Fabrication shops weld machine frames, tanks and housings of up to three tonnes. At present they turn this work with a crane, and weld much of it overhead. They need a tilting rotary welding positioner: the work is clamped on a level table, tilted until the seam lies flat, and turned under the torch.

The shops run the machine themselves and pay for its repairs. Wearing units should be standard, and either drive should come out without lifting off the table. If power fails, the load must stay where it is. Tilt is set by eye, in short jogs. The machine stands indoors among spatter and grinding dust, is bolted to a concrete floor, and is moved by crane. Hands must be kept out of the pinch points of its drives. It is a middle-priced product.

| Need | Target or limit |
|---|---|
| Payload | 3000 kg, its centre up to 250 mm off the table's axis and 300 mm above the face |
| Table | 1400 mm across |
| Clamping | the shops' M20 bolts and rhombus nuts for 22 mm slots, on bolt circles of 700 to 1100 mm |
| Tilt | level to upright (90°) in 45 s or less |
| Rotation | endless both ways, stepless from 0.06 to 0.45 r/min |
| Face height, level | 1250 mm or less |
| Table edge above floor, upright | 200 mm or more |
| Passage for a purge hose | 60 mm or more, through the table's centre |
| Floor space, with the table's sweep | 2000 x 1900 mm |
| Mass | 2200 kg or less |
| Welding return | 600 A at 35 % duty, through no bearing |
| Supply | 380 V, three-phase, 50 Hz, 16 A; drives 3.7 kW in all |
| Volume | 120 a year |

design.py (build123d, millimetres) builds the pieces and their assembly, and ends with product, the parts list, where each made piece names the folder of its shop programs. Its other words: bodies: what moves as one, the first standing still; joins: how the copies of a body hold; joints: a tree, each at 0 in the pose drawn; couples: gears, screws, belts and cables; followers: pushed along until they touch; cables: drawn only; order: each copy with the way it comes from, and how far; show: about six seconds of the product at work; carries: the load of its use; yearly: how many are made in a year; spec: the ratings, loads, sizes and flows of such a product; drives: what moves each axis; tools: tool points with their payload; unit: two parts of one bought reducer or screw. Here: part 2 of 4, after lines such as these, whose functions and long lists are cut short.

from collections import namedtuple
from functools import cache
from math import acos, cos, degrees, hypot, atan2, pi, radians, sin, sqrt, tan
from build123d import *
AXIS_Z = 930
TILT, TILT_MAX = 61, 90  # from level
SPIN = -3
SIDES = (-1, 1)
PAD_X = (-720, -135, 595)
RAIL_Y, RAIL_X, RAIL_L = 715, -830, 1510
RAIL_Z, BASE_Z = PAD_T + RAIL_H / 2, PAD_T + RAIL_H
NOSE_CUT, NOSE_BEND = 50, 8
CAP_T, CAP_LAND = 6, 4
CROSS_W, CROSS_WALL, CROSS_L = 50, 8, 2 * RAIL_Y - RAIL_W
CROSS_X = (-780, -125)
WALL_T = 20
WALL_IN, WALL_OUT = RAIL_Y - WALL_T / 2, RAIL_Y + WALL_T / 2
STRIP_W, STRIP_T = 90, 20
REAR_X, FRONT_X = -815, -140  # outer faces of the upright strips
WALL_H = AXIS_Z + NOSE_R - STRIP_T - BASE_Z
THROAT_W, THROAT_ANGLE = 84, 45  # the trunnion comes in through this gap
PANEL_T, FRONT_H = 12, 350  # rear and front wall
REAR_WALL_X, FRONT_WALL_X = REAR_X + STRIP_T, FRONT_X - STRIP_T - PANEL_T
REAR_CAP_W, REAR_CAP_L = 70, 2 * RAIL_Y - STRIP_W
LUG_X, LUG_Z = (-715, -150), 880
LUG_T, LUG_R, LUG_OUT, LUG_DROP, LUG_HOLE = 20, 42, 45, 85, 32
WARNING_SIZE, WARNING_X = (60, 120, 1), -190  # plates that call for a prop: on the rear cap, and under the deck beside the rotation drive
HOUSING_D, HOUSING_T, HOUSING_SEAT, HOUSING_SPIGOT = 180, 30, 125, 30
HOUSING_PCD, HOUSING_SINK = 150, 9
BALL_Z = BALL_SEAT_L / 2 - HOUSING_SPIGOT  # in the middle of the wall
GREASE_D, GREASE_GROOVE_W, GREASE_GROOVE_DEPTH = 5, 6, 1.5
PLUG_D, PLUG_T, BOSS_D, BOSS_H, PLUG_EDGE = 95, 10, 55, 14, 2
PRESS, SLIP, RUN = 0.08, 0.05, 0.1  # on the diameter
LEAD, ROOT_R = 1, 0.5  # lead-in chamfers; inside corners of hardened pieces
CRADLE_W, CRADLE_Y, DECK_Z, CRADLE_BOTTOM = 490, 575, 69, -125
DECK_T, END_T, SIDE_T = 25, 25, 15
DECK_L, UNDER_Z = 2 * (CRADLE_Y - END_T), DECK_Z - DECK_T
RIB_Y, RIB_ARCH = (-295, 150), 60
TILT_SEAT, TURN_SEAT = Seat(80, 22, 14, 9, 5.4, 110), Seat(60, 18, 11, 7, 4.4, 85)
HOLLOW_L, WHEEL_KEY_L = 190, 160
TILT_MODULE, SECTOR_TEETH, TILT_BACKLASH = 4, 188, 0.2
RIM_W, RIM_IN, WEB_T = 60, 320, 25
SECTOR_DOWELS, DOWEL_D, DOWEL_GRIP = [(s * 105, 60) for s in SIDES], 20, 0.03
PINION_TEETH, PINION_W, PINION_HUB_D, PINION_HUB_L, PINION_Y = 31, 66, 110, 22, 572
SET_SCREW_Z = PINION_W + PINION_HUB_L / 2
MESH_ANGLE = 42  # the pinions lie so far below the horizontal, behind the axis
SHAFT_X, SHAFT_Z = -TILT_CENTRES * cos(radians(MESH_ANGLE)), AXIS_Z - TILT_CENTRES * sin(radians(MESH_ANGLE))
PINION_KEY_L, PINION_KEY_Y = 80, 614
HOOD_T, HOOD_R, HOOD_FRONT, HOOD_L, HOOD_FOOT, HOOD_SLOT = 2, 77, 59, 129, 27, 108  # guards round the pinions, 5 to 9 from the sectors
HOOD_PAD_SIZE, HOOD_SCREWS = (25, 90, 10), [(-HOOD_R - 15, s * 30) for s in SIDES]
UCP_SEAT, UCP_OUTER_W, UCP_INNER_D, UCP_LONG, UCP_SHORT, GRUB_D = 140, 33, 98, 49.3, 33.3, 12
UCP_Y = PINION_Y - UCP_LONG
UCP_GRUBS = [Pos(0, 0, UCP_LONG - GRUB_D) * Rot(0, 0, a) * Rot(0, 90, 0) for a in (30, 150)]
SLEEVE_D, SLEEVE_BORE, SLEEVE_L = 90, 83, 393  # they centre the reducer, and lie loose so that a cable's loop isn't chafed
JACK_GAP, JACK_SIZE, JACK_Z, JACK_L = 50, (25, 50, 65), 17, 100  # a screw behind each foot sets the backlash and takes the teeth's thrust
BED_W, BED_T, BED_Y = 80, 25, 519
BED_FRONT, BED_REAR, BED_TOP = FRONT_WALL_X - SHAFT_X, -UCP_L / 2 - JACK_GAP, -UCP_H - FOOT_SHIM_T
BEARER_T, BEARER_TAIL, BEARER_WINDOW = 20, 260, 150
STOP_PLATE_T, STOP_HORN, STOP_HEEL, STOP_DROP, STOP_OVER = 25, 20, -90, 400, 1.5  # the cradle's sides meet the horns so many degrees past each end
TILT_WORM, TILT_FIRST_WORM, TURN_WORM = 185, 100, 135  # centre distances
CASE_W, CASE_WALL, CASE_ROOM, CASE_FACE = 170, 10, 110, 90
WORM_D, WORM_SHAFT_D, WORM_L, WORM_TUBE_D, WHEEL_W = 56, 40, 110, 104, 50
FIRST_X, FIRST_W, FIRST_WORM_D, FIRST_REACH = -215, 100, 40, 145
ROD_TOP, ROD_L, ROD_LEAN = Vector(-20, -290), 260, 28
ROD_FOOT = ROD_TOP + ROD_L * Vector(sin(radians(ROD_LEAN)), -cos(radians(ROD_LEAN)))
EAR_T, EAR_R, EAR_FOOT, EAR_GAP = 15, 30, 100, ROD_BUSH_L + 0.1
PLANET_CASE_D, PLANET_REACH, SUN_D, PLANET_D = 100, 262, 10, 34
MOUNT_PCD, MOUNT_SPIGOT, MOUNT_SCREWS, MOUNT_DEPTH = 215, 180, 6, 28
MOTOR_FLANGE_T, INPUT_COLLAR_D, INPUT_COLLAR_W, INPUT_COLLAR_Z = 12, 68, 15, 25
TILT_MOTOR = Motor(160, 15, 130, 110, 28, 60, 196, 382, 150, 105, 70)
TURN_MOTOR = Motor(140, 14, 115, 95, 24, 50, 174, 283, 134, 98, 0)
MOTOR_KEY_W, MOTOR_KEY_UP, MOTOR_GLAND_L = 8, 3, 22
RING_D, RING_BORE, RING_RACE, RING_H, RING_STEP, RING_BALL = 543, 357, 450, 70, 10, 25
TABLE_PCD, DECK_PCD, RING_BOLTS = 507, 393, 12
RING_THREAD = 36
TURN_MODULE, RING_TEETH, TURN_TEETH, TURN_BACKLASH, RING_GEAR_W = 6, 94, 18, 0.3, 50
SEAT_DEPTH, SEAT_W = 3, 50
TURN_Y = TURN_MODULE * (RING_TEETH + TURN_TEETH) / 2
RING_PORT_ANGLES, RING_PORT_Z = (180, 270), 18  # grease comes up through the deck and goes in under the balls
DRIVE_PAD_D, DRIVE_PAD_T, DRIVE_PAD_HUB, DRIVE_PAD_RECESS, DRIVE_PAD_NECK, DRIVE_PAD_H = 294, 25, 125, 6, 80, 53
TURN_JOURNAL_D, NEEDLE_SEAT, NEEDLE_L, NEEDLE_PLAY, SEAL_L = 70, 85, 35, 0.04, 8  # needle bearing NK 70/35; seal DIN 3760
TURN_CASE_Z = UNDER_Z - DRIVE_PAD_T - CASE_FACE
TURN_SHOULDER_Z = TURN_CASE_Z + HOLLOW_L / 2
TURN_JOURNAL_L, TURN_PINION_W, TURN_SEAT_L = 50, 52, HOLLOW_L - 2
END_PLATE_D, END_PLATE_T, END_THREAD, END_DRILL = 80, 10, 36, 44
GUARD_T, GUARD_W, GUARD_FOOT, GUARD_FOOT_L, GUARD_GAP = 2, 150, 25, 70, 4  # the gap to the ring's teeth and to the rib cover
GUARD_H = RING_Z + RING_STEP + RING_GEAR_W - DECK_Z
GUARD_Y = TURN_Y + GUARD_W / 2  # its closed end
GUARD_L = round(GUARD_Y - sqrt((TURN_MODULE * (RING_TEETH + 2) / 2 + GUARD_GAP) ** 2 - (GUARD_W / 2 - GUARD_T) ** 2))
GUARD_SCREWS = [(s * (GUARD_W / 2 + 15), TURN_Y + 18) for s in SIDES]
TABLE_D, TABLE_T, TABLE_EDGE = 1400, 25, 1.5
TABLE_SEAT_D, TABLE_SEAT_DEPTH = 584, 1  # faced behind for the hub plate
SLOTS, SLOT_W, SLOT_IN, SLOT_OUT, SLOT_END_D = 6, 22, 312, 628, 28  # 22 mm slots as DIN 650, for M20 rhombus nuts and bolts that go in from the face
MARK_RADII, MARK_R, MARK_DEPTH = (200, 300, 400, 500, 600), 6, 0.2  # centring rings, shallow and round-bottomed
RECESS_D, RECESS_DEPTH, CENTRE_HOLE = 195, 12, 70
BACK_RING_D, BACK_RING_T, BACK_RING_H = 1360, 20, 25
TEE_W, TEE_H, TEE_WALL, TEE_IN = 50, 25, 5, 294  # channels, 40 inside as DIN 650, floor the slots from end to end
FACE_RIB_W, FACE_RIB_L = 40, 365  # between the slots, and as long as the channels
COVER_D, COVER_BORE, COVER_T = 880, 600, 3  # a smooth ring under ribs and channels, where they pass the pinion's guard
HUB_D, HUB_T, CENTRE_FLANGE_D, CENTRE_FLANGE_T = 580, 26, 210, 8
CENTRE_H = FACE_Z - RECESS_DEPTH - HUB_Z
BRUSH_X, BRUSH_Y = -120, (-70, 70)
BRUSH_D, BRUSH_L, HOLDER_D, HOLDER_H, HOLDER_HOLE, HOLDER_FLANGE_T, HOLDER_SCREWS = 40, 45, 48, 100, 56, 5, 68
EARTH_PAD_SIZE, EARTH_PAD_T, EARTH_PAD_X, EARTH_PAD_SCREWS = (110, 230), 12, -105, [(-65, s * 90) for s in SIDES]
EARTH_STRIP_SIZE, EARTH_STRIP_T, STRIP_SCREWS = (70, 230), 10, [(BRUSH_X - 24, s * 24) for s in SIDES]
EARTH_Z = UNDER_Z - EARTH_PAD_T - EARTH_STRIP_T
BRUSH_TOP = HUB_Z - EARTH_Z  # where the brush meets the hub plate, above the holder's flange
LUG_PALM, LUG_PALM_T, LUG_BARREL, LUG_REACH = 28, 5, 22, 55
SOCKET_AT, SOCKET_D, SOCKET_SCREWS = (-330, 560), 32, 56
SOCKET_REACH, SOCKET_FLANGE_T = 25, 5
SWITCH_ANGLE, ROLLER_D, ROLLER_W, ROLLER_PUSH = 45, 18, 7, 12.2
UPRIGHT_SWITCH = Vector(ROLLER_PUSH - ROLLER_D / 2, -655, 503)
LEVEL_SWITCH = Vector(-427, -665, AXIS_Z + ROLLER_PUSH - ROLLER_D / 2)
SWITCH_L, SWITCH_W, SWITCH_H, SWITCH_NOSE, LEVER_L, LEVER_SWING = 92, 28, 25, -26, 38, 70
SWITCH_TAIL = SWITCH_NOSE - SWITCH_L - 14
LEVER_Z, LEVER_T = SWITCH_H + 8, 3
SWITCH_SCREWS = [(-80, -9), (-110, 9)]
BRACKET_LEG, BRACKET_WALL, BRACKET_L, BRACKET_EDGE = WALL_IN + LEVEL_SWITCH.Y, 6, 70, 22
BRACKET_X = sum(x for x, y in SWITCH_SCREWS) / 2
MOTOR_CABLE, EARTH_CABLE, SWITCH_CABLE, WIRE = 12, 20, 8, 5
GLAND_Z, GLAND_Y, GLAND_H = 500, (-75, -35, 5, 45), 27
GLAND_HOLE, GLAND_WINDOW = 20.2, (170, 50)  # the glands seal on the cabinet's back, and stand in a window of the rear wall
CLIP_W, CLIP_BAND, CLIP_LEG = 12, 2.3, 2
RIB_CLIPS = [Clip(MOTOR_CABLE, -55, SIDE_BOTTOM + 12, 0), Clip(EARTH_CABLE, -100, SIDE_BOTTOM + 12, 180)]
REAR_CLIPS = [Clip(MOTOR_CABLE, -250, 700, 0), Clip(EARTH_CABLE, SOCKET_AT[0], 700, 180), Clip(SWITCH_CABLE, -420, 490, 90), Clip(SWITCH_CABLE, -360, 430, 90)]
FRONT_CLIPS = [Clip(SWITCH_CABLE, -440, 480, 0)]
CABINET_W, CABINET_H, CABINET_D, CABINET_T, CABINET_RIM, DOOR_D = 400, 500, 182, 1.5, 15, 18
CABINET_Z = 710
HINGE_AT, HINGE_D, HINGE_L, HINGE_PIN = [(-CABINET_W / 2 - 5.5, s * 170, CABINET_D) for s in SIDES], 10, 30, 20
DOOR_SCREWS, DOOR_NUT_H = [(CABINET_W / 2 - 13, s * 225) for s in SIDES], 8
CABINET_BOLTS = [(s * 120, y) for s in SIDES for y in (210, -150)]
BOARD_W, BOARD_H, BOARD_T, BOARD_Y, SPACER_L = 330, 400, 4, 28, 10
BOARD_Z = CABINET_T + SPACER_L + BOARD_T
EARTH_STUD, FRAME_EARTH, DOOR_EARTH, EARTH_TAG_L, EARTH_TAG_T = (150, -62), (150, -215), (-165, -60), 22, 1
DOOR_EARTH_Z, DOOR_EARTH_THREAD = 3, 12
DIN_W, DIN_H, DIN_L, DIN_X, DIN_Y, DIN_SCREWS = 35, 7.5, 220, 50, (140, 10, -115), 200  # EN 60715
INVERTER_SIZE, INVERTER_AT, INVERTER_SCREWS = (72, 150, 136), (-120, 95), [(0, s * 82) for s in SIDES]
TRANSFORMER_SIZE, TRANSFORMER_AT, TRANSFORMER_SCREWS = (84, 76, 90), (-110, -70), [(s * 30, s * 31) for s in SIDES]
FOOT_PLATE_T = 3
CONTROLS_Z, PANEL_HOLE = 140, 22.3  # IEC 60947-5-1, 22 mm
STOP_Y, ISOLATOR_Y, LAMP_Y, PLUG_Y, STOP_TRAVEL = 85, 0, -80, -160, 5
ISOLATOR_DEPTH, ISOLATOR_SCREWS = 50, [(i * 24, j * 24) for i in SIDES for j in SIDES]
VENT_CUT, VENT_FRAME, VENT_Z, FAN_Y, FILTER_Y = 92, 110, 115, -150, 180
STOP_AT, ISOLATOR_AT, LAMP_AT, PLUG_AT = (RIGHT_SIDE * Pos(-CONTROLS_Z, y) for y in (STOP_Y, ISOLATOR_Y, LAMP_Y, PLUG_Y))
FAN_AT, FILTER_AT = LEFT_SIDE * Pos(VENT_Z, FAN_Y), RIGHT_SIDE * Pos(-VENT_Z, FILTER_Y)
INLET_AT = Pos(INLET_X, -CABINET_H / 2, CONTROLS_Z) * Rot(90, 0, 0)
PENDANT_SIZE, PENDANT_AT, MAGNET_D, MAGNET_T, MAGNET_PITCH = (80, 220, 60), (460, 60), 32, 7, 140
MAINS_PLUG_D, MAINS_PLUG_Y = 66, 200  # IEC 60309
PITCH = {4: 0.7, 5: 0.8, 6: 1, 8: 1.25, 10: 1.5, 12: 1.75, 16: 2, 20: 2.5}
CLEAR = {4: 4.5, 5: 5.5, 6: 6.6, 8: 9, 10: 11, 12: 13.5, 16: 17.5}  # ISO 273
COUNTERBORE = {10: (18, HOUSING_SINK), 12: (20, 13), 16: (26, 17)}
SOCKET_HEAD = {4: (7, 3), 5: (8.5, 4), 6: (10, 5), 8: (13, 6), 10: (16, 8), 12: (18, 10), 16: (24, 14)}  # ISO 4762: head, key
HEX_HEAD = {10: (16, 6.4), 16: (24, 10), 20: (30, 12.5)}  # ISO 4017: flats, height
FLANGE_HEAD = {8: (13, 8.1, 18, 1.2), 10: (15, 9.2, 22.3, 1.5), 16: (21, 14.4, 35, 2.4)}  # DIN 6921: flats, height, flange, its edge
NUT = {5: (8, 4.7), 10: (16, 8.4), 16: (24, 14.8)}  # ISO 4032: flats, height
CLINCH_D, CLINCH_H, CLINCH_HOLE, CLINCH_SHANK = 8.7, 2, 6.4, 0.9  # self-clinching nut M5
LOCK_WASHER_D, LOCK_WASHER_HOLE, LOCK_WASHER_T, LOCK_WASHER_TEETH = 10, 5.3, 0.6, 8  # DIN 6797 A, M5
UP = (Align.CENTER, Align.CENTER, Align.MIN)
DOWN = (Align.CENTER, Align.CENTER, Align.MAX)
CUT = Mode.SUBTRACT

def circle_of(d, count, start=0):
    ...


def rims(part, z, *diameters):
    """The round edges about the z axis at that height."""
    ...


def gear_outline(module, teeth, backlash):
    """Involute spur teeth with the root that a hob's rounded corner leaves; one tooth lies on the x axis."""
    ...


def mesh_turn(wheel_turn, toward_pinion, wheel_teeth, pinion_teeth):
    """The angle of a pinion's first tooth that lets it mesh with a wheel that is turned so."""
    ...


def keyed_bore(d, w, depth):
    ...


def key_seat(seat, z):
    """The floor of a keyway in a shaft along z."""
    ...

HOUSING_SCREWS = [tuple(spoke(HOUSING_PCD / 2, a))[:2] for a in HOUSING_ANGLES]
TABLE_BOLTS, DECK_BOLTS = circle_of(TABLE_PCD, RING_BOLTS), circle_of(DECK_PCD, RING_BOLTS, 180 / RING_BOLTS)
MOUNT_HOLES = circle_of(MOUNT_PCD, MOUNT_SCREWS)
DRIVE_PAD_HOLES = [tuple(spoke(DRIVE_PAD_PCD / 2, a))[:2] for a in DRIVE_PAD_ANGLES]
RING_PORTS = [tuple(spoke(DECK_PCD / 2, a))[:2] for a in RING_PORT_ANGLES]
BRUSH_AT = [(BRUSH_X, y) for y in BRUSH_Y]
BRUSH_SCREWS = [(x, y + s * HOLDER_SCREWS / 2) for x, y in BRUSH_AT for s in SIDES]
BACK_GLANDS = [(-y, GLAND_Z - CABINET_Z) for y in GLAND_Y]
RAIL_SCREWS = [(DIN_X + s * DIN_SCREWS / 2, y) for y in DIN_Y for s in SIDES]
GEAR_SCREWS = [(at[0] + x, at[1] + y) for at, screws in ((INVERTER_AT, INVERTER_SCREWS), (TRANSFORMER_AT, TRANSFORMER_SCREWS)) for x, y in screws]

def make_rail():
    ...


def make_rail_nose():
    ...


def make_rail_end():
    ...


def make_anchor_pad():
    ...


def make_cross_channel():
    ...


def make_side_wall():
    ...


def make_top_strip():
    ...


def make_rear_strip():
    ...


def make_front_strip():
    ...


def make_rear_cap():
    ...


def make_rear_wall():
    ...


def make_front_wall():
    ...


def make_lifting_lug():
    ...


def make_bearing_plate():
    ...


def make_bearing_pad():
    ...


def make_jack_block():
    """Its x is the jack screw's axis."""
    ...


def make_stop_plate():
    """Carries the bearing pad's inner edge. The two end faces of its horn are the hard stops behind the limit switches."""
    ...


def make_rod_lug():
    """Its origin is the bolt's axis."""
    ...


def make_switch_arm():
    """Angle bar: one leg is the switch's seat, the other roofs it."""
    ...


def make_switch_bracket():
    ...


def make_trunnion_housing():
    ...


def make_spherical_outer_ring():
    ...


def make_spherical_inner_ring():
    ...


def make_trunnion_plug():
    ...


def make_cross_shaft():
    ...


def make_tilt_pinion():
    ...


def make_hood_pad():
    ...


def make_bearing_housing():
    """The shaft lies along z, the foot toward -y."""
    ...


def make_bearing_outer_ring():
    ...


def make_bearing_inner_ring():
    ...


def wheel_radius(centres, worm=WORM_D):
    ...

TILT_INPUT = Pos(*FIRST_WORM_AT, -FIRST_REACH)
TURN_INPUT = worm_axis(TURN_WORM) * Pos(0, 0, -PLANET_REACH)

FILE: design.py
def worm_wheel(centres, seat):
    with BuildPart() as wheel:
        Cylinder(wheel_radius(centres), WHEEL_W)
        Cylinder(seat.hollow / 2, HOLLOW_L)
        Cylinder(seat.hollow / 2 + 10, CASE_ROOM - 2 * RUN)  # shoulders at the output bearings
        Hole(seat.d / 2)
        chamfer(rims(wheel, HOLLOW_L / 2, seat.d) + rims(wheel, -HOLLOW_L / 2, seat.d), LEAD)
        extrude(keyed_bore(seat.d, seat.key_w, seat.in_hub), HOLLOW_L, both=True, mode=CUT)
    return wheel.part


def make_tilt_wheel():
    return worm_wheel(TILT_WORM, TILT_SEAT)


def make_turn_wheel():
    return worm_wheel(TURN_WORM, TURN_SEAT)


def make_tilt_worm():
    with BuildPart() as worm:
        Cylinder(WORM_D / 2, WORM_L)
        with Locations((0, 0, FIRST_X)):
            Cylinder(wheel_radius(TILT_FIRST_WORM, FIRST_WORM_D), WHEEL_W - 20)
            Cylinder(WORM_SHAFT_D / 2, -FIRST_X + WORM_L - 1, align=UP)
    return worm.part


def make_turn_worm():
    planets = TURN_MOTOR.stub + 10 - PLANET_REACH
    with BuildPart() as worm:
        Cylinder(WORM_D / 2, WORM_L)
        with Locations((0, 0, planets)):
            with PolarLocations((SUN_D + PLANET_D + 1) / 2, 3):
                Cylinder(PLANET_D / 2, 24, align=UP)
            with Locations((0, 0, 24)):
                Cylinder(PLANET_D + 2, 12, align=UP)  # planet carrier
                Cylinder(WORM_SHAFT_D / 2, WORM_L - planets - 25, align=UP)
    return worm.part


def reducer_input(motor, d, length):
    with BuildPart() as shaft:
        with Locations((0, 0, 5)):
            Cylinder(FIRST_WORM_D / 2, motor.stub + 2, align=UP)
            Cylinder(d / 2, length - 5, align=UP)
        with Locations((0, 0, INPUT_COLLAR_Z)):
            Cylinder(INPUT_COLLAR_D / 2, INPUT_COLLAR_W)  # its bearing
        extrude(keyed_bore(motor.shaft, MOTOR_KEY_W, MOTOR_KEY_UP + 0.3), motor.stub + 2, mode=CUT)
    return shaft.part


def make_tilt_input():
    return reducer_input(TILT_MOTOR, FIRST_WORM_D, FIRST_REACH + 59)


def make_turn_input():
    return reducer_input(TURN_MOTOR, SUN_D, TURN_MOTOR.stub + 33)


def motor_stations(motor):
    """Front and back of the finned part, and the middle of the terminal box."""
    front = -0.19 * motor.body - motor.lip
    return front, 0.4 * motor.body + motor.brake - motor.length, front - 0.62 * motor.box


def motor_entry(motor):
    """The cable gland on the terminal box; it points to the fan end."""
    return Vector(0, motor.box_top - 26, motor_stations(motor)[2] - motor.box / 2 - MOTOR_GLAND_L)


def motor_housing(motor):
    front, back, box = motor_stations(motor)
    with BuildPart() as housing:
        with BuildSketch(Plane.XY.offset(front)):
            Circle(motor.body * 0.44)
            with PolarLocations(motor.body * 0.45, 36):
                Rectangle(motor.body * 0.1, 3)
        extrude(amount=back - front)
        with Locations((0, 0, front)):
            Cylinder(motor.body * 0.48, 20, align=DOWN)
        Cylinder(motor.flange / 2, -front, align=DOWN)
        Cylinder(motor.spigot / 2, 3, align=UP)
        with Locations(circle_of(motor.bolts, 4, 45)):
            Hole(8 / 2, motor.lip + 2)
        with Locations((0, motor.box_top - 1, box)):
            Box(motor.box, motor.box_top - motor.body * 0.4, motor.box, align=(Align.CENTER, Align.MAX, Align.CENTER))
            Box(motor.box + 4, 8, motor.box + 4, align=(Align.CENTER, Align.MAX, Align.CENTER))
        with Locations(motor_entry(motor)):
            Cylinder(11, MOTOR_GLAND_L, align=UP)
            Hole(MOTOR_CABLE / 2 + 0.5, MOTOR_GLAND_L)
        with Locations((0, 0, (front + back) / 2)):
            Cylinder(motor.body / 4 + 0.4, front - back - 20, mode=CUT)  # stator bore
        Hole(motor.shaft / 2 + 0.1)
    return housing.part


def motor_cowl(motor):
    depth = 0.4 * motor.body + motor.brake
    with BuildPart() as cowl:
        with Locations((0, 0, -motor.length)):
            Cylinder(motor.body / 2, depth, align=UP)
        fillet(cowl.edges().group_by(Axis.Z)[0], 9)
        with Locations((0, 0, 3 - motor.length)):
            Cylinder(motor.body * 0.47, depth, align=UP, mode=CUT)
        with BuildSketch(Plane.XY.offset(-motor.length)):  # air grille
            for r in range(70, 20, -12):
                Circle(r)
                Circle(r - 7, mode=CUT)
            with PolarLocations(0, 3):
                Rectangle(motor.body, 7, mode=CUT)
        extrude(amount=4, mode=CUT)
    return cowl.part


def motor_rotor(motor):
    front, back, _ = motor_stations(motor)
    with BuildPart() as rotor:
        with Locations((0, 0, motor.stub)):
            Cylinder(motor.shaft / 2, motor.stub + motor.length - 18, align=DOWN)
        chamfer(rotor.edges().group_by(Axis.Z)[-1], LEAD)
        with Locations((0, 0, motor.stub / 2 + 2)):
            Box(motor.shaft / 2 + MOTOR_KEY_UP, MOTOR_KEY_W, motor.stub - 10, align=(Align.MIN, Align.CENTER, Align.CENTER))
        with Locations((0, 0, (front + back) / 2)):
            Cylinder(motor.body / 4, front - back - 40)
        with Locations((0, 0, 34 - motor.length)):
            with PolarLocations(0, 7):
                Box(motor.body * 0.36, 3, 28, align=(Align.MIN, Align.CENTER, Align.CENTER))  # fan
        if motor.brake:
            with Locations((0, 0, back - 0.3)):
                Cylinder(55, 10, align=DOWN)  # brake disc
    return rotor.part


def make_tilt_brake():
    back = motor_stations(TILT_MOTOR)[1]
    with BuildPart() as brake:
        with Locations((0, 0, back)):
            Cylinder(74, 55, align=DOWN)
            Cylinder(58, 10.6, align=DOWN, mode=CUT)
        Hole(TILT_MOTOR.shaft / 2 + 8)
    return brake.part


def make_tilt_motor():
    return motor_housing(TILT_MOTOR)


def make_tilt_cowl():
    return motor_cowl(TILT_MOTOR)


def make_tilt_rotor():
    return motor_rotor(TILT_MOTOR)


def make_turn_motor():
    return motor_housing(TURN_MOTOR)


def make_turn_cowl():
    return motor_cowl(TURN_MOTOR)


def make_turn_rotor():
    return motor_rotor(TURN_MOTOR)


# ================================================================ rotation drive

def make_slewing_inner_ring():
    top = RING_H - RING_STEP
    with BuildPart() as ring:
        Cylinder(RING_RACE / 2 - 1, top, align=UP)
        Hole(RING_BORE / 2)
        chamfer(rims(ring, 0, RING_BORE), LEAD)
        with Locations((0, 0, RING_H / 2)):
            Torus(RING_RACE / 2, RING_BALL / 2)  # the row of balls
        with Locations([(x, y, top) for x, y in DECK_BOLTS]):
            CounterBoreHole(CLEAR[16] / 2, COUNTERBORE[16][0] / 2, COUNTERBORE[16][1])
        with Locations(RING_PORTS):
            Cylinder(GREASE_D / 2, RING_PORT_Z + GREASE_D, align=UP, mode=CUT)
        with Locations([Rot(0, 0, a) * Pos(DECK_PCD / 2, 0, RING_PORT_Z) * Rot(0, 90, 0) for a in RING_PORT_ANGLES]):
            Cylinder(GREASE_D / 2 - 0.5, (RING_RACE - DECK_PCD) / 2, align=UP, mode=CUT)
    return ring.part


def make_slewing_gear_ring():
    with BuildPart() as ring:
        extrude(Pos(0, 0, RING_STEP) * gear_outline(TURN_MODULE, RING_TEETH, TURN_BACKLASH), RING_GEAR_W, dir=(0, 0, 1))
        with Locations((0, 0, RING_H)):
            Cylinder((RING_D - RUN) / 2, RING_H - RING_STEP, align=DOWN)
        chamfer(rims(ring, RING_H, RING_D - RUN), LEAD)
        Hole(RING_RACE / 2 + 1)
        with Locations((0, 0, RING_H / 2)):
            Torus(RING_RACE / 2, RING_BALL / 2 + 0.05, mode=CUT)
        with Locations([(x, y, RING_H) for x, y in TABLE_BOLTS]):
            Hole(16 / 2, RING_THREAD)
    return ring.part


def make_drive_pad():
    with BuildPart() as pad:
        Cylinder(DRIVE_PAD_D / 2, DRIVE_PAD_T, align=UP)
        Cylinder((DRIVE_PAD_HUB - SLIP) / 2, DRIVE_PAD_H, align=UP)
        Hole(DRIVE_PAD_NECK / 2)
        Hole(MOUNT_SPIGOT / 2, DRIVE_PAD_RECESS)
        with Locations((0, 0, DRIVE_PAD_H)):
            Hole(NEEDLE_SEAT / 2, NEEDLE_L + SEAL_L)
        chamfer(rims(pad, DRIVE_PAD_H, DRIVE_PAD_HUB - SLIP, NEEDLE_SEAT) + rims(pad, 0, DRIVE_PAD_D, MOUNT_SPIGOT), LEAD)
        with Locations([(x, y, DRIVE_PAD_T) for x, y in MOUNT_HOLES]):
            CounterBoreHole(CLEAR[12] / 2, COUNTERBORE[12][0] / 2, COUNTERBORE[12][1])
        with Locations(DRIVE_PAD_HOLES):
            Hole(CLEAR[10] / 2)
    return pad.part


def make_needle_bearing():
    with BuildPart() as bearing:
        Cylinder(NEEDLE_SEAT / 2, NEEDLE_L, align=DOWN)
        Hole(TURN_JOURNAL_D / 2)
        chamfer(bearing.edges().filter_by(GeomType.CIRCLE), LEAD)
    return bearing.part


def make_pinion_seal():
    bore, seat = TURN_JOURNAL_D / 2, NEEDLE_SEAT / 2
    with BuildPart() as seal:
        with BuildSketch(Plane.XZ):
            Polygon((bore + 2, 0), (bore, -5.5), (bore + 2, -7.5), (bore + 3, -7.5), (bore + 3, -2), (seat - 2, -2), (seat - 2, -SEAL_L), (seat, -SEAL_L), (seat, 0), align=None)
        revolve(axis=Axis.Z)
    return seal.part


def make_pinion_shaft():
    """z = 0 is the shoulder that stands on the reducer's hollow shaft."""
    journal, seat = TURN_JOURNAL_D - NEEDLE_PLAY, TURN_SEAT.d - SLIP
    with BuildPart() as shaft:
        extrude(Pos(0, 0, TURN_JOURNAL_L) * gear_outline(TURN_MODULE, TURN_TEETH, TURN_BACKLASH), TURN_PINION_W, dir=(0, 0, 1))
        Cylinder(journal / 2, TURN_JOURNAL_L, align=UP)
        Cylinder(seat / 2, TURN_SEAT_L, align=DOWN)
        chamfer(rims(shaft, 0, journal) + rims(shaft, -TURN_SEAT_L, seat), LEAD)
        fillet(rims(shaft, TURN_JOURNAL_L, journal) + rims(shaft, 0, seat), ROOT_R)
        with BuildSketch(key_seat(TURN_SEAT, -HOLLOW_L / 2)):
            SlotOverall(WHEEL_KEY_L, TURN_SEAT.key_w)
        extrude(amount=TURN_SEAT.key_h, mode=CUT)
        fillet(shaft.edges(Select.LAST).group_by(Axis.X)[0], ROOT_R)
        with Locations((0, 0, -TURN_SEAT_L)):
            Hole(16 / 2, END_THREAD)
            Hole((16 - PITCH[16]) / 2, END_DRILL)
    return shaft.part


def make_end_plate():
    with BuildPart() as plate:
        Cylinder(END_PLATE_D / 2, END_PLATE_T, align=UP)
        chamfer(rims(plate, END_PLATE_T, END_PLATE_D), LEAD)
        Hole(CLEAR[16] / 2)
    return plate.part


def make_pinion_guard():
    """A fence on three sides of the pinion; the table's rib cover is its roof. Its origin lies on the deck, at the closed end."""
    t, r = GUARD_T, (GUARD_W - GUARD_T) / 2
    with BuildPart() as guard:
        with BuildSketch(Plane.XY.offset(3 * t)):
            with BuildLine():
                FilletPolyline((-r, -GUARD_L), (-r, -t / 2), (r, -t / 2), (r, -GUARD_L), radius=1.5 * t)
            trace(line_width=t)
        extrude(amount=GUARD_H - 3 * t, dir=(0, 0, 1))
        with BuildSketch(Plane.XZ.offset(GUARD_Y - GUARD_SCREWS[0][1])):
            with BuildLine():
                FilletPolyline((r, 3 * t), (r, t / 2), (GUARD_W / 2 + GUARD_FOOT, t / 2), radius=1.5 * t)
            trace(line_width=t)
            mirror(about=Plane.YZ)
        extrude(amount=GUARD_FOOT_L / 2, both=True)
        with Locations([(x, y - GUARD_Y) for x, y in GUARD_SCREWS]):
            Hole(CLEAR[8] / 2)
    return guard.part


# ================================================================ table

def make_faceplate():
    with BuildPart() as plate:
        with BuildSketch():
            Circle(TABLE_D / 2)
            Circle(RECESS_D / 2, mode=CUT)
            with PolarLocations((SLOT_IN + SLOT_OUT) / 2, SLOTS):
                Rectangle(SLOT_OUT - SLOT_IN, SLOT_W, mode=CUT)
            for r in (SLOT_IN, SLOT_OUT):
                with PolarLocations(r, SLOTS):
                    Circle(SLOT_END_D / 2, mode=CUT)
        extrude(amount=-TABLE_T)
        chamfer(rims(plate, 0, TABLE_D), TABLE_EDGE)
        with Locations((0, 0, -TABLE_T)):
            Cylinder(TABLE_SEAT_D / 2, TABLE_SEAT_DEPTH, align=UP, mode=CUT)
        with Locations(TABLE_BOLTS):
            CounterBoreHole(CLEAR[16] / 2, COUNTERBORE[16][0] / 2, COUNTERBORE[16][1])
        with Locations((0, 0, MARK_R - MARK_DEPTH)):
            for r in MARK_RADII:
                Torus(r, MARK_R, mode=CUT)
    return plate.part


def make_backing_ring():
    with BuildPart() as ring:
        Cylinder(BACK_RING_D / 2, BACK_RING_H, align=DOWN)
        Hole(BACK_RING_D / 2 - BACK_RING_T)
    return ring.part


def make_slot_channel():
    with BuildPart() as channel:
        with BuildSketch(Plane.YZ):
            Rectangle(TEE_W, TEE_H, align=(Align.CENTER, Align.MIN))
            with Locations((0, TEE_WALL)):
                Rectangle(TEE_W - 2 * TEE_WALL, TEE_H, align=(Align.CENTER, Align.MIN), mode=CUT)
        extrude(amount=FACE_RIB_L)
    return channel.part


def make_face_rib():
    with BuildPart() as rib:
        Box(FACE_RIB_L, FACE_RIB_W, BACK_RING_H, align=(Align.MIN, Align.CENTER, Align.MAX))
    return rib.part


def make_rib_cover():
    return flat_ring(COVER_D, COVER_BORE, COVER_T)


def make_hub_plate():
    """Faced on both sides; the brushes run on the bare underside."""
    with BuildPart() as hub:
        Cylinder(HUB_D / 2, HUB_T, align=UP)
        with BuildSketch():  # seat of the geared ring, centred by its rim
            Circle(RING_D / 2)
            Circle(RING_D / 2 - SEAT_W, mode=CUT)
        extrude(amount=SEAT_DEPTH, mode=CUT)
        Hole(RECESS_D / 2)
        with Locations(TABLE_BOLTS):
            Hole(CLEAR[16] / 2)
    return hub.part


def make_centre_plug():
    """Welded into the hub plate at its flange; what stands out of it centres the faceplate."""
    with BuildPart() as plug:
        Cylinder(CENTRE_FLANGE_D / 2, CENTRE_FLANGE_T, align=DOWN)
        Cylinder((RECESS_D - RUN) / 2, CENTRE_H, align=UP)
        Hole(CENTRE_HOLE / 2)
        chamfer(rims(plug, CENTRE_H, RECESS_D - RUN, CENTRE_HOLE) + rims(plug, -CENTRE_FLANGE_T, CENTRE_HOLE), LEAD)
    return plug.part


# ================================================================ welding return

def make_earth_pad():
    with BuildPart() as pad:
        with Locations((EARTH_PAD_X, 0)):
            Box(*EARTH_PAD_SIZE, EARTH_PAD_T, align=UP)
        fillet(pad.edges().filter_by(Axis.Z), 8)
        with Locations(BRUSH_AT):
            Hole(HOLDER_D / 2 + 0.5)
        with Locations(STRIP_SCREWS):
            Hole(5 / 2)
        with Locations(EARTH_PAD_SCREWS):
            Hole(CLEAR[8] / 2)
        with Locations((BRUSH_X, 0)):
            Hole(CLEAR[10] / 2)
    return pad.part


def make_earth_strip():
    with BuildPart() as strip:
        with Locations((BRUSH_X, 0)):
            Box(*EARTH_STRIP_SIZE, EARTH_STRIP_T, align=UP)
            Hole(10 / 2)
        fillet(strip.edges().filter_by(Axis.Z).filter_by(lambda e: abs(e.center().Y) > 10), 5)
        with Locations(BRUSH_AT):
            Hole(HOLDER_D / 2 + 0.5)
        with Locations(BRUSH_SCREWS):
            Hole(6 / 2)
        with Locations(STRIP_SCREWS):
            Hole(CLEAR[5] / 2)
    return strip.part


def make_brush_holder():
    with BuildPart() as holder:
        with BuildSketch():
            SlotCenterToCenter(HOLDER_SCREWS, 20, rotation=90)
            Circle(HOLDER_D / 2 + 4)
        extrude(amount=-HOLDER_FLANGE_T)
        Cylinder(HOLDER_D / 2, HOLDER_H, align=UP)
        Cylinder(BRUSH_D / 2 + 0.1, HOLDER_H, align=UP, mode=CUT)
        with GridLocations(0, HOLDER_SCREWS, 1, 2):
            Hole(CLEAR[6] / 2)
    return holder.part


def make_brush():
    with BuildPart() as brush:
        Cylinder(BRUSH_D / 2, BRUSH_L, align=DOWN)
        chamfer(brush.edges().group_by(Axis.Z)[-1], LEAD)
    return brush.part


def make_brush_spring():
    with BuildPart() as spring:
        Cylinder(BRUSH_D / 2 - 2, BRUSH_TOP - BRUSH_L, align=UP)
        Hole(BRUSH_D / 2 - 4)
    return spring.part


def make_cable_lug():
    with BuildPart() as lug:
        with BuildSketch():
            Circle(LUG_PALM / 2)
            Rectangle(LUG_REACH - 20, LUG_PALM - 8, align=(Align.MIN, Align.CENTER))
            Circle(CLEAR[10] / 2, mode=CUT)
        extrude(amount=LUG_PALM_T)
        with Locations(Pos(LUG_REACH, 0, LUG_BARREL / 2) * Rot(0, 90, 0)):
            Cylinder(LUG_BARREL / 2, 30, align=DOWN)
    return lug.part


def make_welding_socket():
    with BuildPart() as socket:
        with BuildSketch():
            SlotCenterToCenter(SOCKET_SCREWS, 16)
            Circle(SOCKET_D / 2 + 5)
        extrude(amount=SOCKET_FLANGE_T)
        Cylinder(SOCKET_D / 2, 2 * SOCKET_REACH)
        with Locations((0, 0, SOCKET_REACH)):
            Hole(13 / 2, 28)  # bayonet, EN 60974-12
        with Locations((0, 0, -SOCKET_REACH)):
            Hole(10 / 2, 18)
        with GridLocations(SOCKET_SCREWS, 0, 2, 1):
            Hole(CLEAR[5] / 2)
    return socket.part


# ================================================================ switches, cabinet and its gear

def make_limit_switch():
    with BuildPart() as switch:
        with Locations((SWITCH_NOSE - SWITCH_L / 2, 0)):
            Box(SWITCH_L, SWITCH_W, SWITCH_H, align=UP)
        fillet(switch.edges().filter_by(Axis.Z), 3)
        with Locations((SWITCH_NOSE - 26, 0, SWITCH_H)):
            Box(1.5, SWITCH_W, 3, mode=CUT)  # seam of the head
        with Locations(Pos(SWITCH_TAIL, 0, SWITCH_H / 2) * Rot(0, 90, 0)):
            Cylinder(8, 15, align=UP)
            Hole(SWITCH_CABLE / 2 + 0.5, 12)
        with Locations((-LEVER_L, 0, SWITCH_H)):
            Hole(3.05, 15)
        with Locations(SWITCH_SCREWS):
            Hole(CLEAR[4] / 2)
    return switch.part


def make_switch_lever():
    with BuildPart() as lever:
        with BuildSketch(Plane.XY.offset(LEVER_Z)):
            with Locations((-LEVER_L / 2, 0)):
                SlotCenterToCenter(LEVER_L, 10)
        extrude(amount=LEVER_T)
        with Locations((-LEVER_L, 0, LEVER_Z + LEVER_T)):
            Cylinder(3, LEVER_Z + LEVER_T - SWITCH_H + 14, align=DOWN)
            Cylinder(7, LEVER_Z + LEVER_T - SWITCH_H - 1, align=DOWN)  # hub, clamped on the spindle
        with Locations((0, 0, LEVER_Z + LEVER_T)):
            Cylinder(ROLLER_D / 2, ROLLER_W, align=UP)
    return lever.part


def p_clip(cable):
    r = cable / 2 + CLIP_BAND
    with BuildPart() as clip:
        with BuildSketch(Plane.XZ):
            with Locations((0, r)):
                Circle(r)
            Rectangle(cable / 2 + 14, CLIP_LEG, align=Align.MIN)
            with Locations((0, r)):
                Circle(cable / 2, mode=CUT)
        extrude(amount=CLIP_W / 2, both=True)
        with Locations((cable / 2 + 8, 0)):
            Hole(CLEAR[5] / 2)
    return clip.part


def make_cable_gland():
    with BuildPart() as gland:
        with BuildSketch():
            RegularPolygon(25 / 2, 6, major_radius=False)
        extrude(amount=17)
        Cylinder(12, GLAND_H, align=UP)
        fillet(gland.edges().group_by(Axis.Z)[-1], 4)
        Cylinder(20 / 2, 9, align=DOWN)
        Hole(13 / 2)
    return gland.part


def make_cabinet():
    t = CABINET_T
    with BuildPart() as cabinet:
        Box(CABINET_W, CABINET_H, CABINET_D, align=UP)
        fillet(cabinet.edges().filter_by(Axis.Z), 3)
        with Locations((0, 0, t)):
            Box(CABINET_W - 2 * t, CABINET_H - 2 * t, CABINET_D - 2 * t, align=UP, mode=CUT)
            Box(CABINET_W - 2 * CABINET_RIM, CABINET_H - 2 * CABINET_RIM, CABINET_D, align=UP, mode=CUT)
        with Locations(BACK_GLANDS):
            Hole(GLAND_HOLE / 2, 2 * t)
        with Locations(CABINET_BOLTS):
            Hole(CLEAR[10] / 2, 2 * t)
        with Locations(FRAME_EARTH):
            Hole(CLEAR[5] / 2, 2 * t)
        with Locations(STOP_AT, LAMP_AT, PLUG_AT):
            Hole(PANEL_HOLE / 2, 2 * t)
        with Locations(INLET_AT):
            Hole(GLAND_HOLE / 2, 2 * t)
        with Locations(ISOLATOR_AT):
            Hole(6, 2 * t)
            with Locations(ISOLATOR_SCREWS):
                Hole(CLEAR[4] / 2, 2 * t)
        with Locations(FAN_AT, FILTER_AT):
            Box(VENT_CUT, VENT_CUT, 4 * t, mode=CUT)
        with Locations([(x, y, CABINET_D) for x, y in DOOR_SCREWS]):
            Cylinder(9, DOOR_NUT_H, align=DOWN)
            Hole(6 / 2, DOOR_NUT_H)
        with Locations([Pos(at) * Rot(-90, 0, 0) for at in HINGE_AT]):
            Cylinder(HINGE_D / 2, HINGE_L, align=DOWN)
            Box(HINGE_D / 2 + 1, HINGE_D, HINGE_L, align=(Align.MIN, Align.MIN, Align.MAX))
            Cylinder(3, HINGE_PIN, align=UP)
    return cabinet.part


def make_cabinet_door():
    with BuildPart() as door:
        Box(CABINET_W, CABINET_H, DOOR_D, align=UP)
        fillet(door.edges().filter_by(Axis.Z) + door.edges().group_by(Axis.Z)[-1], 3)
        Box(CABINET_W - 2 * CABINET_T - 2, CABINET_H - 2 * CABINET_T - 2, DOOR_D - CABINET_T, align=UP, mode=CUT)
        with Locations([Pos(x, y) * Rot(-90, 0, 0) for x, y, z in HINGE_AT]):
            Cylinder(HINGE_D / 2, HINGE_L, align=UP)
            Box(HINGE_D / 2 + 1, HINGE_D, HINGE_L, align=(Align.MIN, Align.MAX, Align.MIN))
            Cylinder(3.1, HINGE_PIN + 2, align=UP, mode=CUT)
        with Locations(DOOR_SCREWS):
            Cylinder(7, DOOR_D, align=UP)
            Hole(CLEAR[6] / 2)
        with Locations((*DOOR_EARTH, DOOR_EARTH_Z)):
            Cylinder(6, DOOR_D - DOOR_EARTH_Z - CABINET_T, align=UP)  # bare earth boss
            Cylinder(5 / 2, DOOR_EARTH_THREAD, align=UP, mode=CUT)
    return door.part


def make_mounting_plate():
    with BuildPart() as plate:
        with Locations((0, BOARD_Y)):
            Box(BOARD_W, BOARD_H, BOARD_T, align=DOWN)
        fillet(plate.edges().filter_by(Axis.Z), 5)
        with Locations(CABINET_BOLTS):
            Hole(CLEAR[10] / 2)
        with Locations(RAIL_SCREWS + GEAR_SCREWS):
            Hole(4 / 2)
        with Locations(EARTH_STUD):
            Hole(CLEAR[5] / 2)
    return plate.part


def make_earth_tag():
    with BuildPart() as tag:
        with BuildSketch():
            Circle(5)
            Rectangle(EARTH_TAG_L - 8, 5, align=(Align.MAX, Align.CENTER))
            Circle(CLEAR[5] / 2, mode=CUT)
        extrude(amount=EARTH_TAG_T)
        with Locations(Pos(-EARTH_TAG_L, 0, WIRE / 2 + 1) * Rot(0, 90, 0)):
            Cylinder(WIRE / 2 + 0.8, 12, align=UP)
    return tag.part


def make_din_rail():
    with BuildPart() as rail:
        with BuildSketch(Plane.YZ):
            Polygon((0, 0), (13.5, 0), (13.5, DIN_H - 1), (DIN_W / 2, DIN_H - 1), (DIN_W / 2, DIN_H), (12.5, DIN_H), (12.5, 1), (0, 1), align=None)
            mirror(about=Plane.YZ)
        extrude(amount=DIN_L / 2, both=True)
        with GridLocations(DIN_SCREWS, 0, 2, 1):
            Hole(CLEAR[4] / 2)
    return rail.part


def rail_device(device, poles):
    """Switchgear that snaps on a 35 mm rail: stepped case, a terminal screw above and below for each pole."""
    shoulder = 0.7 * device.d
    with BuildPart() as case:
        with BuildSketch(Plane.YZ):
            Polygon((0, DIN_H), (DIN_W / 2 + 0.1, DIN_H), (DIN_W / 2 + 0.1, DIN_H - 1.1), (DIN_W / 2 - 0.5, DIN_H - 1.1), (DIN_W / 2 + 0.5, 3), (device.h / 2, 3),
                    (device.h / 2, shoulder), (0.28 * device.h, shoulder), (0.28 * device.h, device.d), (0, device.d), align=None)
            mirror(about=Plane.YZ)
        extrude(amount=device.w / 2, both=True)
        with Locations((0, 0, shoulder)):
            with GridLocations(device.w / poles, 0.78 * device.h, poles, 2):
                Hole(2.2, 6)
        with Locations((0, 0, device.d)):
            Box(device.w - 8, 0.15 * device.h, 4, align=UP)  # toggle, flag or marker
    return case.part


def make_inverter():
    w, h, d = INVERTER_SIZE
    with BuildPart() as inverter:
        Box(w, h, d, align=UP)
        fillet(inverter.edges().group_by(Axis.Z)[-1], 4)
        Box(w, h + 26, FOOT_PLATE_T, align=UP)
        with Locations((0, 0, 22)):
            with GridLocations(w, 12, 2, 11):
                Box(8, 5, 30, mode=CUT)  # air slots
        with Locations((0, 45, d)):
            Box(52, 20, 2, mode=CUT)  # display
            with Locations((0, -32)):
                with GridLocations(18, 16, 3, 2):
                    Box(12, 9, 3)
        with Locations(INVERTER_SCREWS):
            Hole(CLEAR[4] / 2)
    return inverter.part


def make_transformer():
    w, h, d = TRANSFORMER_SIZE
    with BuildPart() as transformer:
        Box(w, h, FOOT_PLATE_T, align=UP)
        Box(w, h / 2, d - 15, align=UP)  # core
        with Locations((0, 0, 15)):
            Box(w / 2, h - 6, d - 15, align=UP)  # windings and terminals
        with Locations(TRANSFORMER_SCREWS):
            Hole(CLEAR[4] / 2)
    return transformer.part


def make_stop_button():
    with BuildPart() as body:
        Cylinder(29.5 / 2, 11, align=UP)
        Cylinder(22 / 2, 45, align=DOWN)
        Cylinder(9.1, 11, align=UP, mode=CUT)
    return body.part


def make_stop_mushroom():
    with BuildPart() as head:
        with Locations((0, 0, 20)):
            Cylinder(20, 19, align=UP)
            fillet(head.edges().group_by(Axis.Z)[-1], 8)
            Cylinder(9, 20 - STOP_TRAVEL, align=DOWN)
    return head.part


def make_power_lamp():
    with BuildPart() as lamp:
        Cylinder(29 / 2, 12, align=UP)
        fillet(lamp.edges().group_by(Axis.Z)[-1], 5)
        Cylinder(22 / 2, 42, align=DOWN)
    return lamp.part


def make_pendant_socket():
    with BuildPart() as socket:
        Cylinder(28 / 2, 3, align=UP)
        Cylinder(22 / 2, 30)
    return socket.part


def make_pendant_plug():
    with BuildPart() as plug:
        Cylinder(28 / 2, 18, align=UP)
        Cylinder(20 / 2, 50, align=UP)
        Hole(22 / 2, 12)
    return plug.part


def ring_nut(d, flats):
    with BuildPart() as nut:
        with BuildSketch():
            RegularPolygon(flats / 2, 6, major_radius=False)
            Circle(d / 2, mode=CUT)
        extrude(amount=5)
    return nut.part


def make_isolator():
    with BuildPart() as body:
        with Locations((0, 0, -CABINET_T)):
            Box(58, 58, ISOLATOR_DEPTH, align=DOWN)
            fillet(body.edges().filter_by(Axis.Z), 3)
            with Locations(ISOLATOR_SCREWS):
                Hole(4 / 2, 12)
    return body.part


def make_isolator_plate():
    with BuildPart() as plate:
        Box(64, 64, 6, align=UP)
        fillet(plate.edges().filter_by(Axis.Z), 4)
        Hole(4.1)
        with Locations(ISOLATOR_SCREWS):
            Hole(CLEAR[4] / 2)
    return plate.part


def make_isolator_knob():
    with BuildPart() as knob:
        with Locations((0, 0, 6)):
            Cylinder(22, 10, align=UP)
            Box(12, 46, 26, align=UP)
            Cylinder(4, 6 + CABINET_T, align=DOWN)
    return knob.part


def filter_unit(depth):
    """Louvred frame that snaps into a square cut-out."""
    with BuildPart() as unit:
        Box(VENT_FRAME, VENT_FRAME, 6, align=UP)
        chamfer(unit.edges().group_by(Axis.Z)[-1], 3)
        Box(VENT_CUT - 0.4, VENT_CUT - 0.4, depth, align=DOWN)
        with BuildSketch(Plane.XZ):  # catches
            Polygon((0, -CABINET_T - 0.1), (VENT_CUT / 2 + 0.5, -CABINET_T - 0.1), (VENT_CUT / 2 - 0.5, -8), (0, -8), align=None)
            mirror(about=Plane.YZ)
        extrude(amount=10, both=True)
        with Locations((0, 0, -6)):
            Cylinder(VENT_CUT / 2 - 3, depth, align=DOWN, mode=CUT)
        with GridLocations(0, 10, 1, 8):
            Box(VENT_CUT - 14, 5, 6, align=UP, mode=CUT)  # louvres
        if depth > 20:
            with Locations((0, 0, -depth)):
                Cylinder(16, 20, align=UP)  # fan motor
                with PolarLocations(0, 5):
                    Box(VENT_CUT / 2 - 2, 4, 12, align=(Align.MIN, Align.CENTER, Align.MIN))
    return unit.part

def make_pendant():
    with BuildPart() as case:
        Box(*PENDANT_SIZE, align=UP)
        fillet(case.edges().filter_by(Axis.Z) + case.edges().group_by(Axis.Z)[-1], 8)
        with Locations((0, 0, PENDANT_SIZE[2])):
            with GridLocations(34, 36, 2, 3):
                Cylinder(11, 7, align=UP)  # tilt up and down, forward, reverse, stop, reset
            with Locations((0, -80), (0, 80)):
                Cylinder(15, 16, align=UP)  # speed knob, stop mushroom
        with Locations(Pos(0, -PENDANT_SIZE[1] / 2, PENDANT_SIZE[2] / 2) * Rot(90, 0, 0)):
            Cylinder(10, 20, align=UP)
        with GridLocations(0, MAGNET_PITCH, 1, 2):
            Cylinder(MAGNET_D / 2 + RUN, MAGNET_T, align=UP, mode=CUT)
    return case.part


def make_pendant_magnet():
    with BuildPart() as magnet:
        Cylinder(MAGNET_D / 2, MAGNET_T, align=UP)
    return magnet.part


def make_mains_plug():
    with BuildPart() as plug:
        with BuildSketch(Plane.XZ):
            Polygon((0, 0), (14, 0), (17, 25), (27, 45), (27, 85), (MAINS_PLUG_D / 2, 85), (MAINS_PLUG_D / 2, 95), (28, 95), (28, 132), (25, 132), (25, 96), (0, 96), align=None)
        revolve(axis=Axis.Z)
        with Locations([(x, y, 96) for x, y in circle_of(26.5, 5)]):
            Cylinder(2.5, 34, align=UP)
    return plug.part


# ================================================================ standard parts

def socket_screw(d, length):
    head, key = SOCKET_HEAD[d]
    with BuildPart() as screw:
        Cylinder(head / 2, d, align=UP)
        Cylinder(d / 2, length, align=DOWN)
        chamfer(rims(screw, d, head), d / 12)
        chamfer(rims(screw, -length, d), 0.5)
        with BuildSketch(Plane.XY.offset(d)):
            RegularPolygon(key / 2, 6, major_radius=False)
        extrude(amount=-0.55 * d, mode=CUT)
    return screw.part


def hexagon(flats, height):
    with BuildPart() as head:
        Cylinder(flats / sqrt(3), height, align=UP)
        chamfer(head.edges().group_by(Axis.Z)[-1], 0.07 * flats)
        with BuildSketch():
            RegularPolygon(flats / 2 - 0.001, 6, major_radius=False)
        extrude(amount=height, mode=Mode.INTERSECT)
    return head.part


def hex_bolt(d, length):
    with BuildPart() as bolt:
        add(hexagon(*HEX_HEAD[d]))
        Cylinder(d / 2, length, align=DOWN)
        chamfer(rims(bolt, -length, d), 0.6)
    return bolt.part


def flange_bolt(d, length):
    flats, height, flange, edge = FLANGE_HEAD[d]
    with BuildPart() as bolt:
        add(hexagon(flats, height))
        Cylinder(flange / 2, edge, align=UP)
        with Locations((0, 0, edge)):
            Cone(flange / 2, flats / 2 - 0.5, edge, align=UP)
        Cylinder(d / 2, length, align=DOWN)
        chamfer(rims(bolt, -length, d), 0.6)
    return bolt.part


def hex_nut(d):
    with BuildPart() as nut:
        add(hexagon(*NUT[d]))
        Hole(d / 2)
    return nut.part


def make_clinch_nut():
    with BuildPart() as nut:
        Cylinder(CLINCH_D / 2, CLINCH_H, align=UP)
        Cylinder(CLINCH_HOLE / 2, CLINCH_SHANK, align=DOWN)
        Hole(5 / 2)
    return nut.part


def flat_ring(d, hole, t):
    with BuildPart() as ring:
        Cylinder(d / 2, t, align=UP)
        Hole(hole / 2)
    return ring.part


def make_toothed_washer():
    with BuildPart() as washer:
        with BuildSketch():
            Circle(LOCK_WASHER_D / 2)
            Circle(LOCK_WASHER_HOLE / 2, mode=CUT)
            with PolarLocations(LOCK_WASHER_D / 2, LOCK_WASHER_TEETH):
                Rectangle(2, 1.5, mode=CUT)
        extrude(amount=LOCK_WASHER_T)
    return washer.part


def make_spacer():
    with BuildPart() as spacer:
        Cylinder(10, SPACER_L, align=UP)
        Hole(10.5 / 2)
    return spacer.part


def set_screw(d, length):
    with BuildPart() as screw:
        Cylinder(d / 2, length, align=DOWN)
        chamfer(rims(screw, -length, d), 0.6)
        with BuildSketch():
            RegularPolygon(d / 4, 6, major_radius=False)
        extrude(amount=-4.7, mode=CUT)
    return screw.part


def make_dowel():
    with BuildPart() as dowel:
        Cylinder(DOWEL_D / 2, END_T + WEB_T, align=UP)
        chamfer(dowel.edges().filter_by(GeomType.CIRCLE), 2)
    return dowel.part


def parallel_key(seat, length):
    with BuildPart() as key:
        with BuildSketch():
            SlotOverall(length, seat.key_w)
        extrude(amount=seat.key_h)
        chamfer(key.edges().group_by(Axis.Z)[0] + key.edges().group_by(Axis.Z)[-1], 0.5)
    return key.part


def make_warning_plate():
    with BuildPart() as plate:
        Box(*WARNING_SIZE, align=UP)
    return plate.part


def make_grease_nipple():
    with BuildPart() as nipple:
        add(hexagon(7, 3))
        with BuildSketch(Plane.XZ):
            Polygon((0, -5.5), (3, -5.5), (3, 3), (2.45, 4.4), (2.45, 5.8), (3.25, 6.8), (3.25, 7.9), (1.6, 10.5), (0, 10.5), align=None)
        revolve(axis=Axis.Z)
        Hole(1)
    return nipple.part


# ================================================================ places

UPRIGHT, OVER = Rot(90, 0, 0), Rot(180, 0, 0)  # a plate's z to -y; a screw that comes from below
HALF_TURN = Rot(0, 0, 180)
TILT_AXIS = Pos(0, 0, AXIS_Z)
CRADLE = TILT_AXIS * Rot(0, TILT, 0)
TABLE = CRADLE * Rot(0, 0, SPIN)
REAR_WALL, FRONT_WALL = (Plane.YZ.offset(x).location for x in (REAR_WALL_X, FRONT_WALL_X))
HOUSINGS = [TILT_AXIS * Pos(0, s * WALL_OUT, 0) * Rot(-s * 90, 0, -s * THROAT_ANGLE) for s in SIDES]
ENDS = [CRADLE * Pos(0, s * CRADLE_Y, 0) * Rot(0, 0, 90 - s * 90) * Rot(-90, 0, 0) for s in SIDES]
RIBS = [CRADLE * Pos(0, y, 0) * Rot(0, 0, 180) * UPRIGHT for y in RIB_Y]
DRIVE = Pos(SHAFT_X, 0, SHAFT_Z)
TILT_CASE = DRIVE * UPRIGHT
BEARINGS = [DRIVE * Pos(0, s * UCP_Y) * Rot(0, 0, 90 + s * 90) * UPRIGHT for s in SIDES]
GRUBS = [b * grub * Pos(0, 0, (TILT_SEAT.d - SLIP) / 2 + GRUB_D) for b in BEARINGS for grub in UCP_GRUBS]
BEDS = [DRIVE * Pos(0, s * UCP_Y, BED_TOP) for s in SIDES]
JACKS = [b * Pos(BED_REAR, 0, JACK_Z) for b in BEDS]
SHAFT = TILT_CASE * Rot(0, 0, mesh_turn(-TILT, 180 + MESH_ANGLE, SECTOR_TEETH, PINION_TEETH))
PINIONS = [SHAFT * Rot(90 + s * 90, 0, 0) * Pos(0, 0, PINION_Y) for s in SIDES]
HOODS = [Plane(origin=(SHAFT_X, s * (WALL_IN - HOOD_PAD_SIZE[2] - HOOD_L), SHAFT_Z), x_dir=(-SHAFT_X, 0, AXIS_Z - SHAFT_Z), z_dir=(0, s, 0)).location for s in SIDES]
HOOD_FEET = [*HOODS, *(h * HALF_TURN for h in HOODS)]
CHEEKS = [HOODS[0], HOODS[1] * HALF_TURN]
ROD_ENDS = [TILT_CASE * Pos(end) * Pos(0, 0, EAR_GAP / 2 + EAR_T) for end in (ROD_TOP, ROD_FOOT)]
DRIVE_PAD = CRADLE * Pos(0, TURN_Y, UNDER_Z - DRIVE_PAD_T)
TURN_CASE = CRADLE * Pos(0, TURN_Y, TURN_CASE_Z) * Rot(0, 0, 90)
TURN_SHAFT = CRADLE * Pos(0, TURN_Y, TURN_SHOULDER_Z) * Rot(0, 0, mesh_turn(SPIN, 90, RING_TEETH, TURN_TEETH))
TILT_DRIVE, TURN_DRIVE = TILT_CASE * TILT_INPUT, TURN_CASE * TURN_INPUT
SWITCHES = [Pos(seat) * Rot(-90, 0, -SWITCH_ANGLE) for seat in (UPRIGHT_SWITCH, LEVEL_SWITCH)]
CABINET = Plane(origin=(REAR_WALL_X, 0, CABINET_Z), x_dir=(0, -1, 0), z_dir=(-1, 0, 0)).location
BOARD = CABINET * Pos(0, 0, BOARD_Z)
INSIDE = Pos(0, 0, -CABINET_T) * OVER  # a nut behind the cabinet's sheet
GLANDS = [*(CABINET * Pos(x, y) * OVER for x, y in BACK_GLANDS), CABINET * INLET_AT]
EARTHS = [BOARD * Pos(*EARTH_STUD), CABINET * Pos(*FRAME_EARTH, CABINET_T), CABINET * Pos(*DOOR_EARTH, CABINET_D + DOOR_EARTH_Z) * OVER * HALF_TURN]
PENDANT = CABINET * Pos(*PENDANT_AT)
MAINS_PLUG = Pos(REAR_WALL_X - CONTROLS_Z, MAINS_PLUG_Y, MAINS_PLUG_D / 2) * Rot(-90, 0, 0)
SOCKET = REAR_WALL * Pos(*SOCKET_AT) * OVER
LUGS = [CRADLE * Pos(BRUSH_X, 0, EARTH_Z) * OVER * Rot(0, 0, 25), SOCKET * Pos(0, 0, -SOCKET_REACH) * OVER * Rot(0, 0, 90)]
CLIPS = [
    *[(c, CRADLE * Pos(c.x, RIB_Y[0] + SIDE_T, c.y) * Rot(-90, 0, c.turn)) for c in RIB_CLIPS],
    *[(c, wall * Pos(c.x, c.y, PANEL_T) * Rot(0, 0, c.turn)) for wall, clips in ((REAR_WALL, REAR_CLIPS), (FRONT_WALL, FRONT_CLIPS)) for c in clips],
]


def on_rail(device):
    return BOARD * Pos(device.x, DIN_Y[device.rail])


def at(place, holes, z=0):
    return [place * Pos(x, y, z) for x, y in holes]


def placed(part, places):
    return [place * part for place in places]


def clips_of(cable):
    return [place for clip, place in CLIPS if clip.cable == cable]


if __name__ == "__main__":
    assembly = Compound(children=[
        *placed(make_anchor_pad(), [Pos(x, s * RAIL_Y) * Rot(0, 0, 90 - s * 90) for s in SIDES for x in PAD_X]),  # Anchor pad
        *placed(make_rail(), [Pos(RAIL_X, s * RAIL_Y, RAIL_Z) for s in SIDES]),  # Rail
        *placed(make_rail_nose(), [Pos(RAIL_X + RAIL_L, s * RAIL_Y, BASE_Z - NOSE_CUT) for s in SIDES]),  # Rail nose
        *placed(make_rail_end(), [Plane.YZ.offset(RAIL_X - CAP_T).location * Pos(s * RAIL_Y, RAIL_Z) for s in SIDES]),  # Rail end
        *placed(make_cross_channel(), [Plane(origin=(x + s * CROSS_W, 0, RAIL_Z), x_dir=(0, -s, 0), z_dir=(-s, 0, 0)).location for x in CROSS_X for s in SIDES]),  # Cross channel
        *placed(make_side_wall(), [TILT_AXIS * Pos(0, s * RAIL_Y + WALL_T / 2) * UPRIGHT for s in SIDES]),  # Side wall
        *placed(make_rear_strip(), [Pos(REAR_X + STRIP_T / 2, s * RAIL_Y, BASE_Z) for s in SIDES]),  # Rear strip
        *placed(make_front_strip(), [TILT_AXIS * Pos(0, s * RAIL_Y) * UPRIGHT for s in SIDES]),  # Front strip
        *placed(make_top_strip(), [Pos(REAR_X, s * RAIL_Y, BASE_Z + WALL_H) for s in SIDES]),  # Top strip
        REAR_WALL * make_rear_wall(),  # Rear wall-1
        Pos(REAR_X + REAR_CAP_W / 2, 0, BASE_Z + WALL_H) * make_rear_cap(),  # Rear cap-1
        FRONT_WALL * make_front_wall(),  # Front wall-1
        *placed(make_lifting_lug(), [Plane(origin=(x - s * LUG_T / 2, s * (WALL_OUT + LUG_OUT), LUG_Z), x_dir=(0, s, 0), z_dir=(s, 0, 0)).location for s in SIDES for x in LUG_X]),  # Lifting lug
        *placed(make_bearing_plate(), [TILT_CASE * Pos(0, 0, -s * (BED_Y + (BED_W - BEARER_T) / 2) - BEARER_T / 2) for s in SIDES]),  # Bearing plate
        *placed(make_bearing_pad(), [DRIVE * Pos(0, s * BED_Y, BED_TOP - BED_T / 2) * Rot(90 - s * 90, 0, 0) for s in SIDES]),  # Bearing pad
        *placed(make_jack_block(), JACKS),  # Jack block
        *placed(make_stop_plate(), [TILT_CASE * Pos(0, 0, -s * (BED_Y - (BED_W + STOP_PLATE_T) / 2) - STOP_PLATE_T / 2) for s in SIDES]),  # Stop plate
        *placed(make_rod_lug(), [ROD_ENDS[1] * Pos(0, 0, -z) for z in (EAR_T, EAR_GAP + 2 * EAR_T)]),  # Rod lug
        SWITCHES[0] * make_switch_arm(),  # Switch arm-1
        SWITCHES[1] * Pos(BRACKET_X, BRACKET_EDGE) * OVER * make_switch_bracket(),  # Switch bracket-1
        *placed(make_hood_pad(), [h * Pos(0, 0, HOOD_L) for h in HOOD_FEET]),  # Hood pad

        *placed(make_trunnion_housing(), HOUSINGS),  # Trunnion housing
        *placed(make_spherical_outer_ring(), [h * Pos(0, 0, BALL_Z) for h in HOUSINGS]),  # Spherical outer ring
        *placed(make_spherical_inner_ring(), [h * Pos(0, 0, BALL_Z) for h in HOUSINGS]),  # Spherical inner ring
        *placed(make_trunnion_plug(), [h * Pos(0, 0, HOUSING_T - PLUG_T) for h in HOUSINGS]),  # Trunnion plug
        *placed(make_grease_nipple(), [*(h * Pos(0, 0, HOUSING_T + BOSS_H) for h in HOUSINGS), *(p * OVER for p in at(CRADLE, RING_PORTS, UNDER_Z))]),  # Grease nipple
        *placed(socket_screw(10, 40), [p for h in HOUSINGS for p in at(h, HOUSING_SCREWS, HOUSING_T - HOUSING_SINK)]),  # Housing screw

        SHAFT * make_cross_shaft(),  # Cross shaft-1
        *placed(flat_ring(SLEEVE_D, SLEEVE_BORE, SLEEVE_L), [b * Pos(0, (TILT_SEAT.d - SLIP - SLEEVE_BORE) / 2, -UCP_SHORT - SLEEVE_L - 0.7) for b in BEARINGS]),  # Shaft sleeve
        *placed(make_tilt_pinion(), PINIONS),  # Tilt pinion
        *placed(parallel_key(TILT_SEAT, PINION_KEY_L), [SHAFT * key_seat(TILT_SEAT, -s * PINION_KEY_Y).location for s in SIDES]),  # Pinion key
        SHAFT * key_seat(TILT_SEAT, 0).location * parallel_key(TILT_SEAT, WHEEL_KEY_L),  # Middle key-1
        *placed(set_screw(10, 10), [p * key_seat(TILT_SEAT, SET_SCREW_Z).offset(TILT_SEAT.key_h + 10).location for p in PINIONS]),  # Set screw
        *placed(make_bearing_housing(), BEARINGS),  # Bearing housing
        *placed(make_bearing_outer_ring(), BEARINGS),  # Bearing outer ring
        *placed(make_bearing_inner_ring(), BEARINGS),  # Bearing inner ring
        *placed(set_screw(GRUB_D, GRUB_D), GRUBS),  # Grub screw
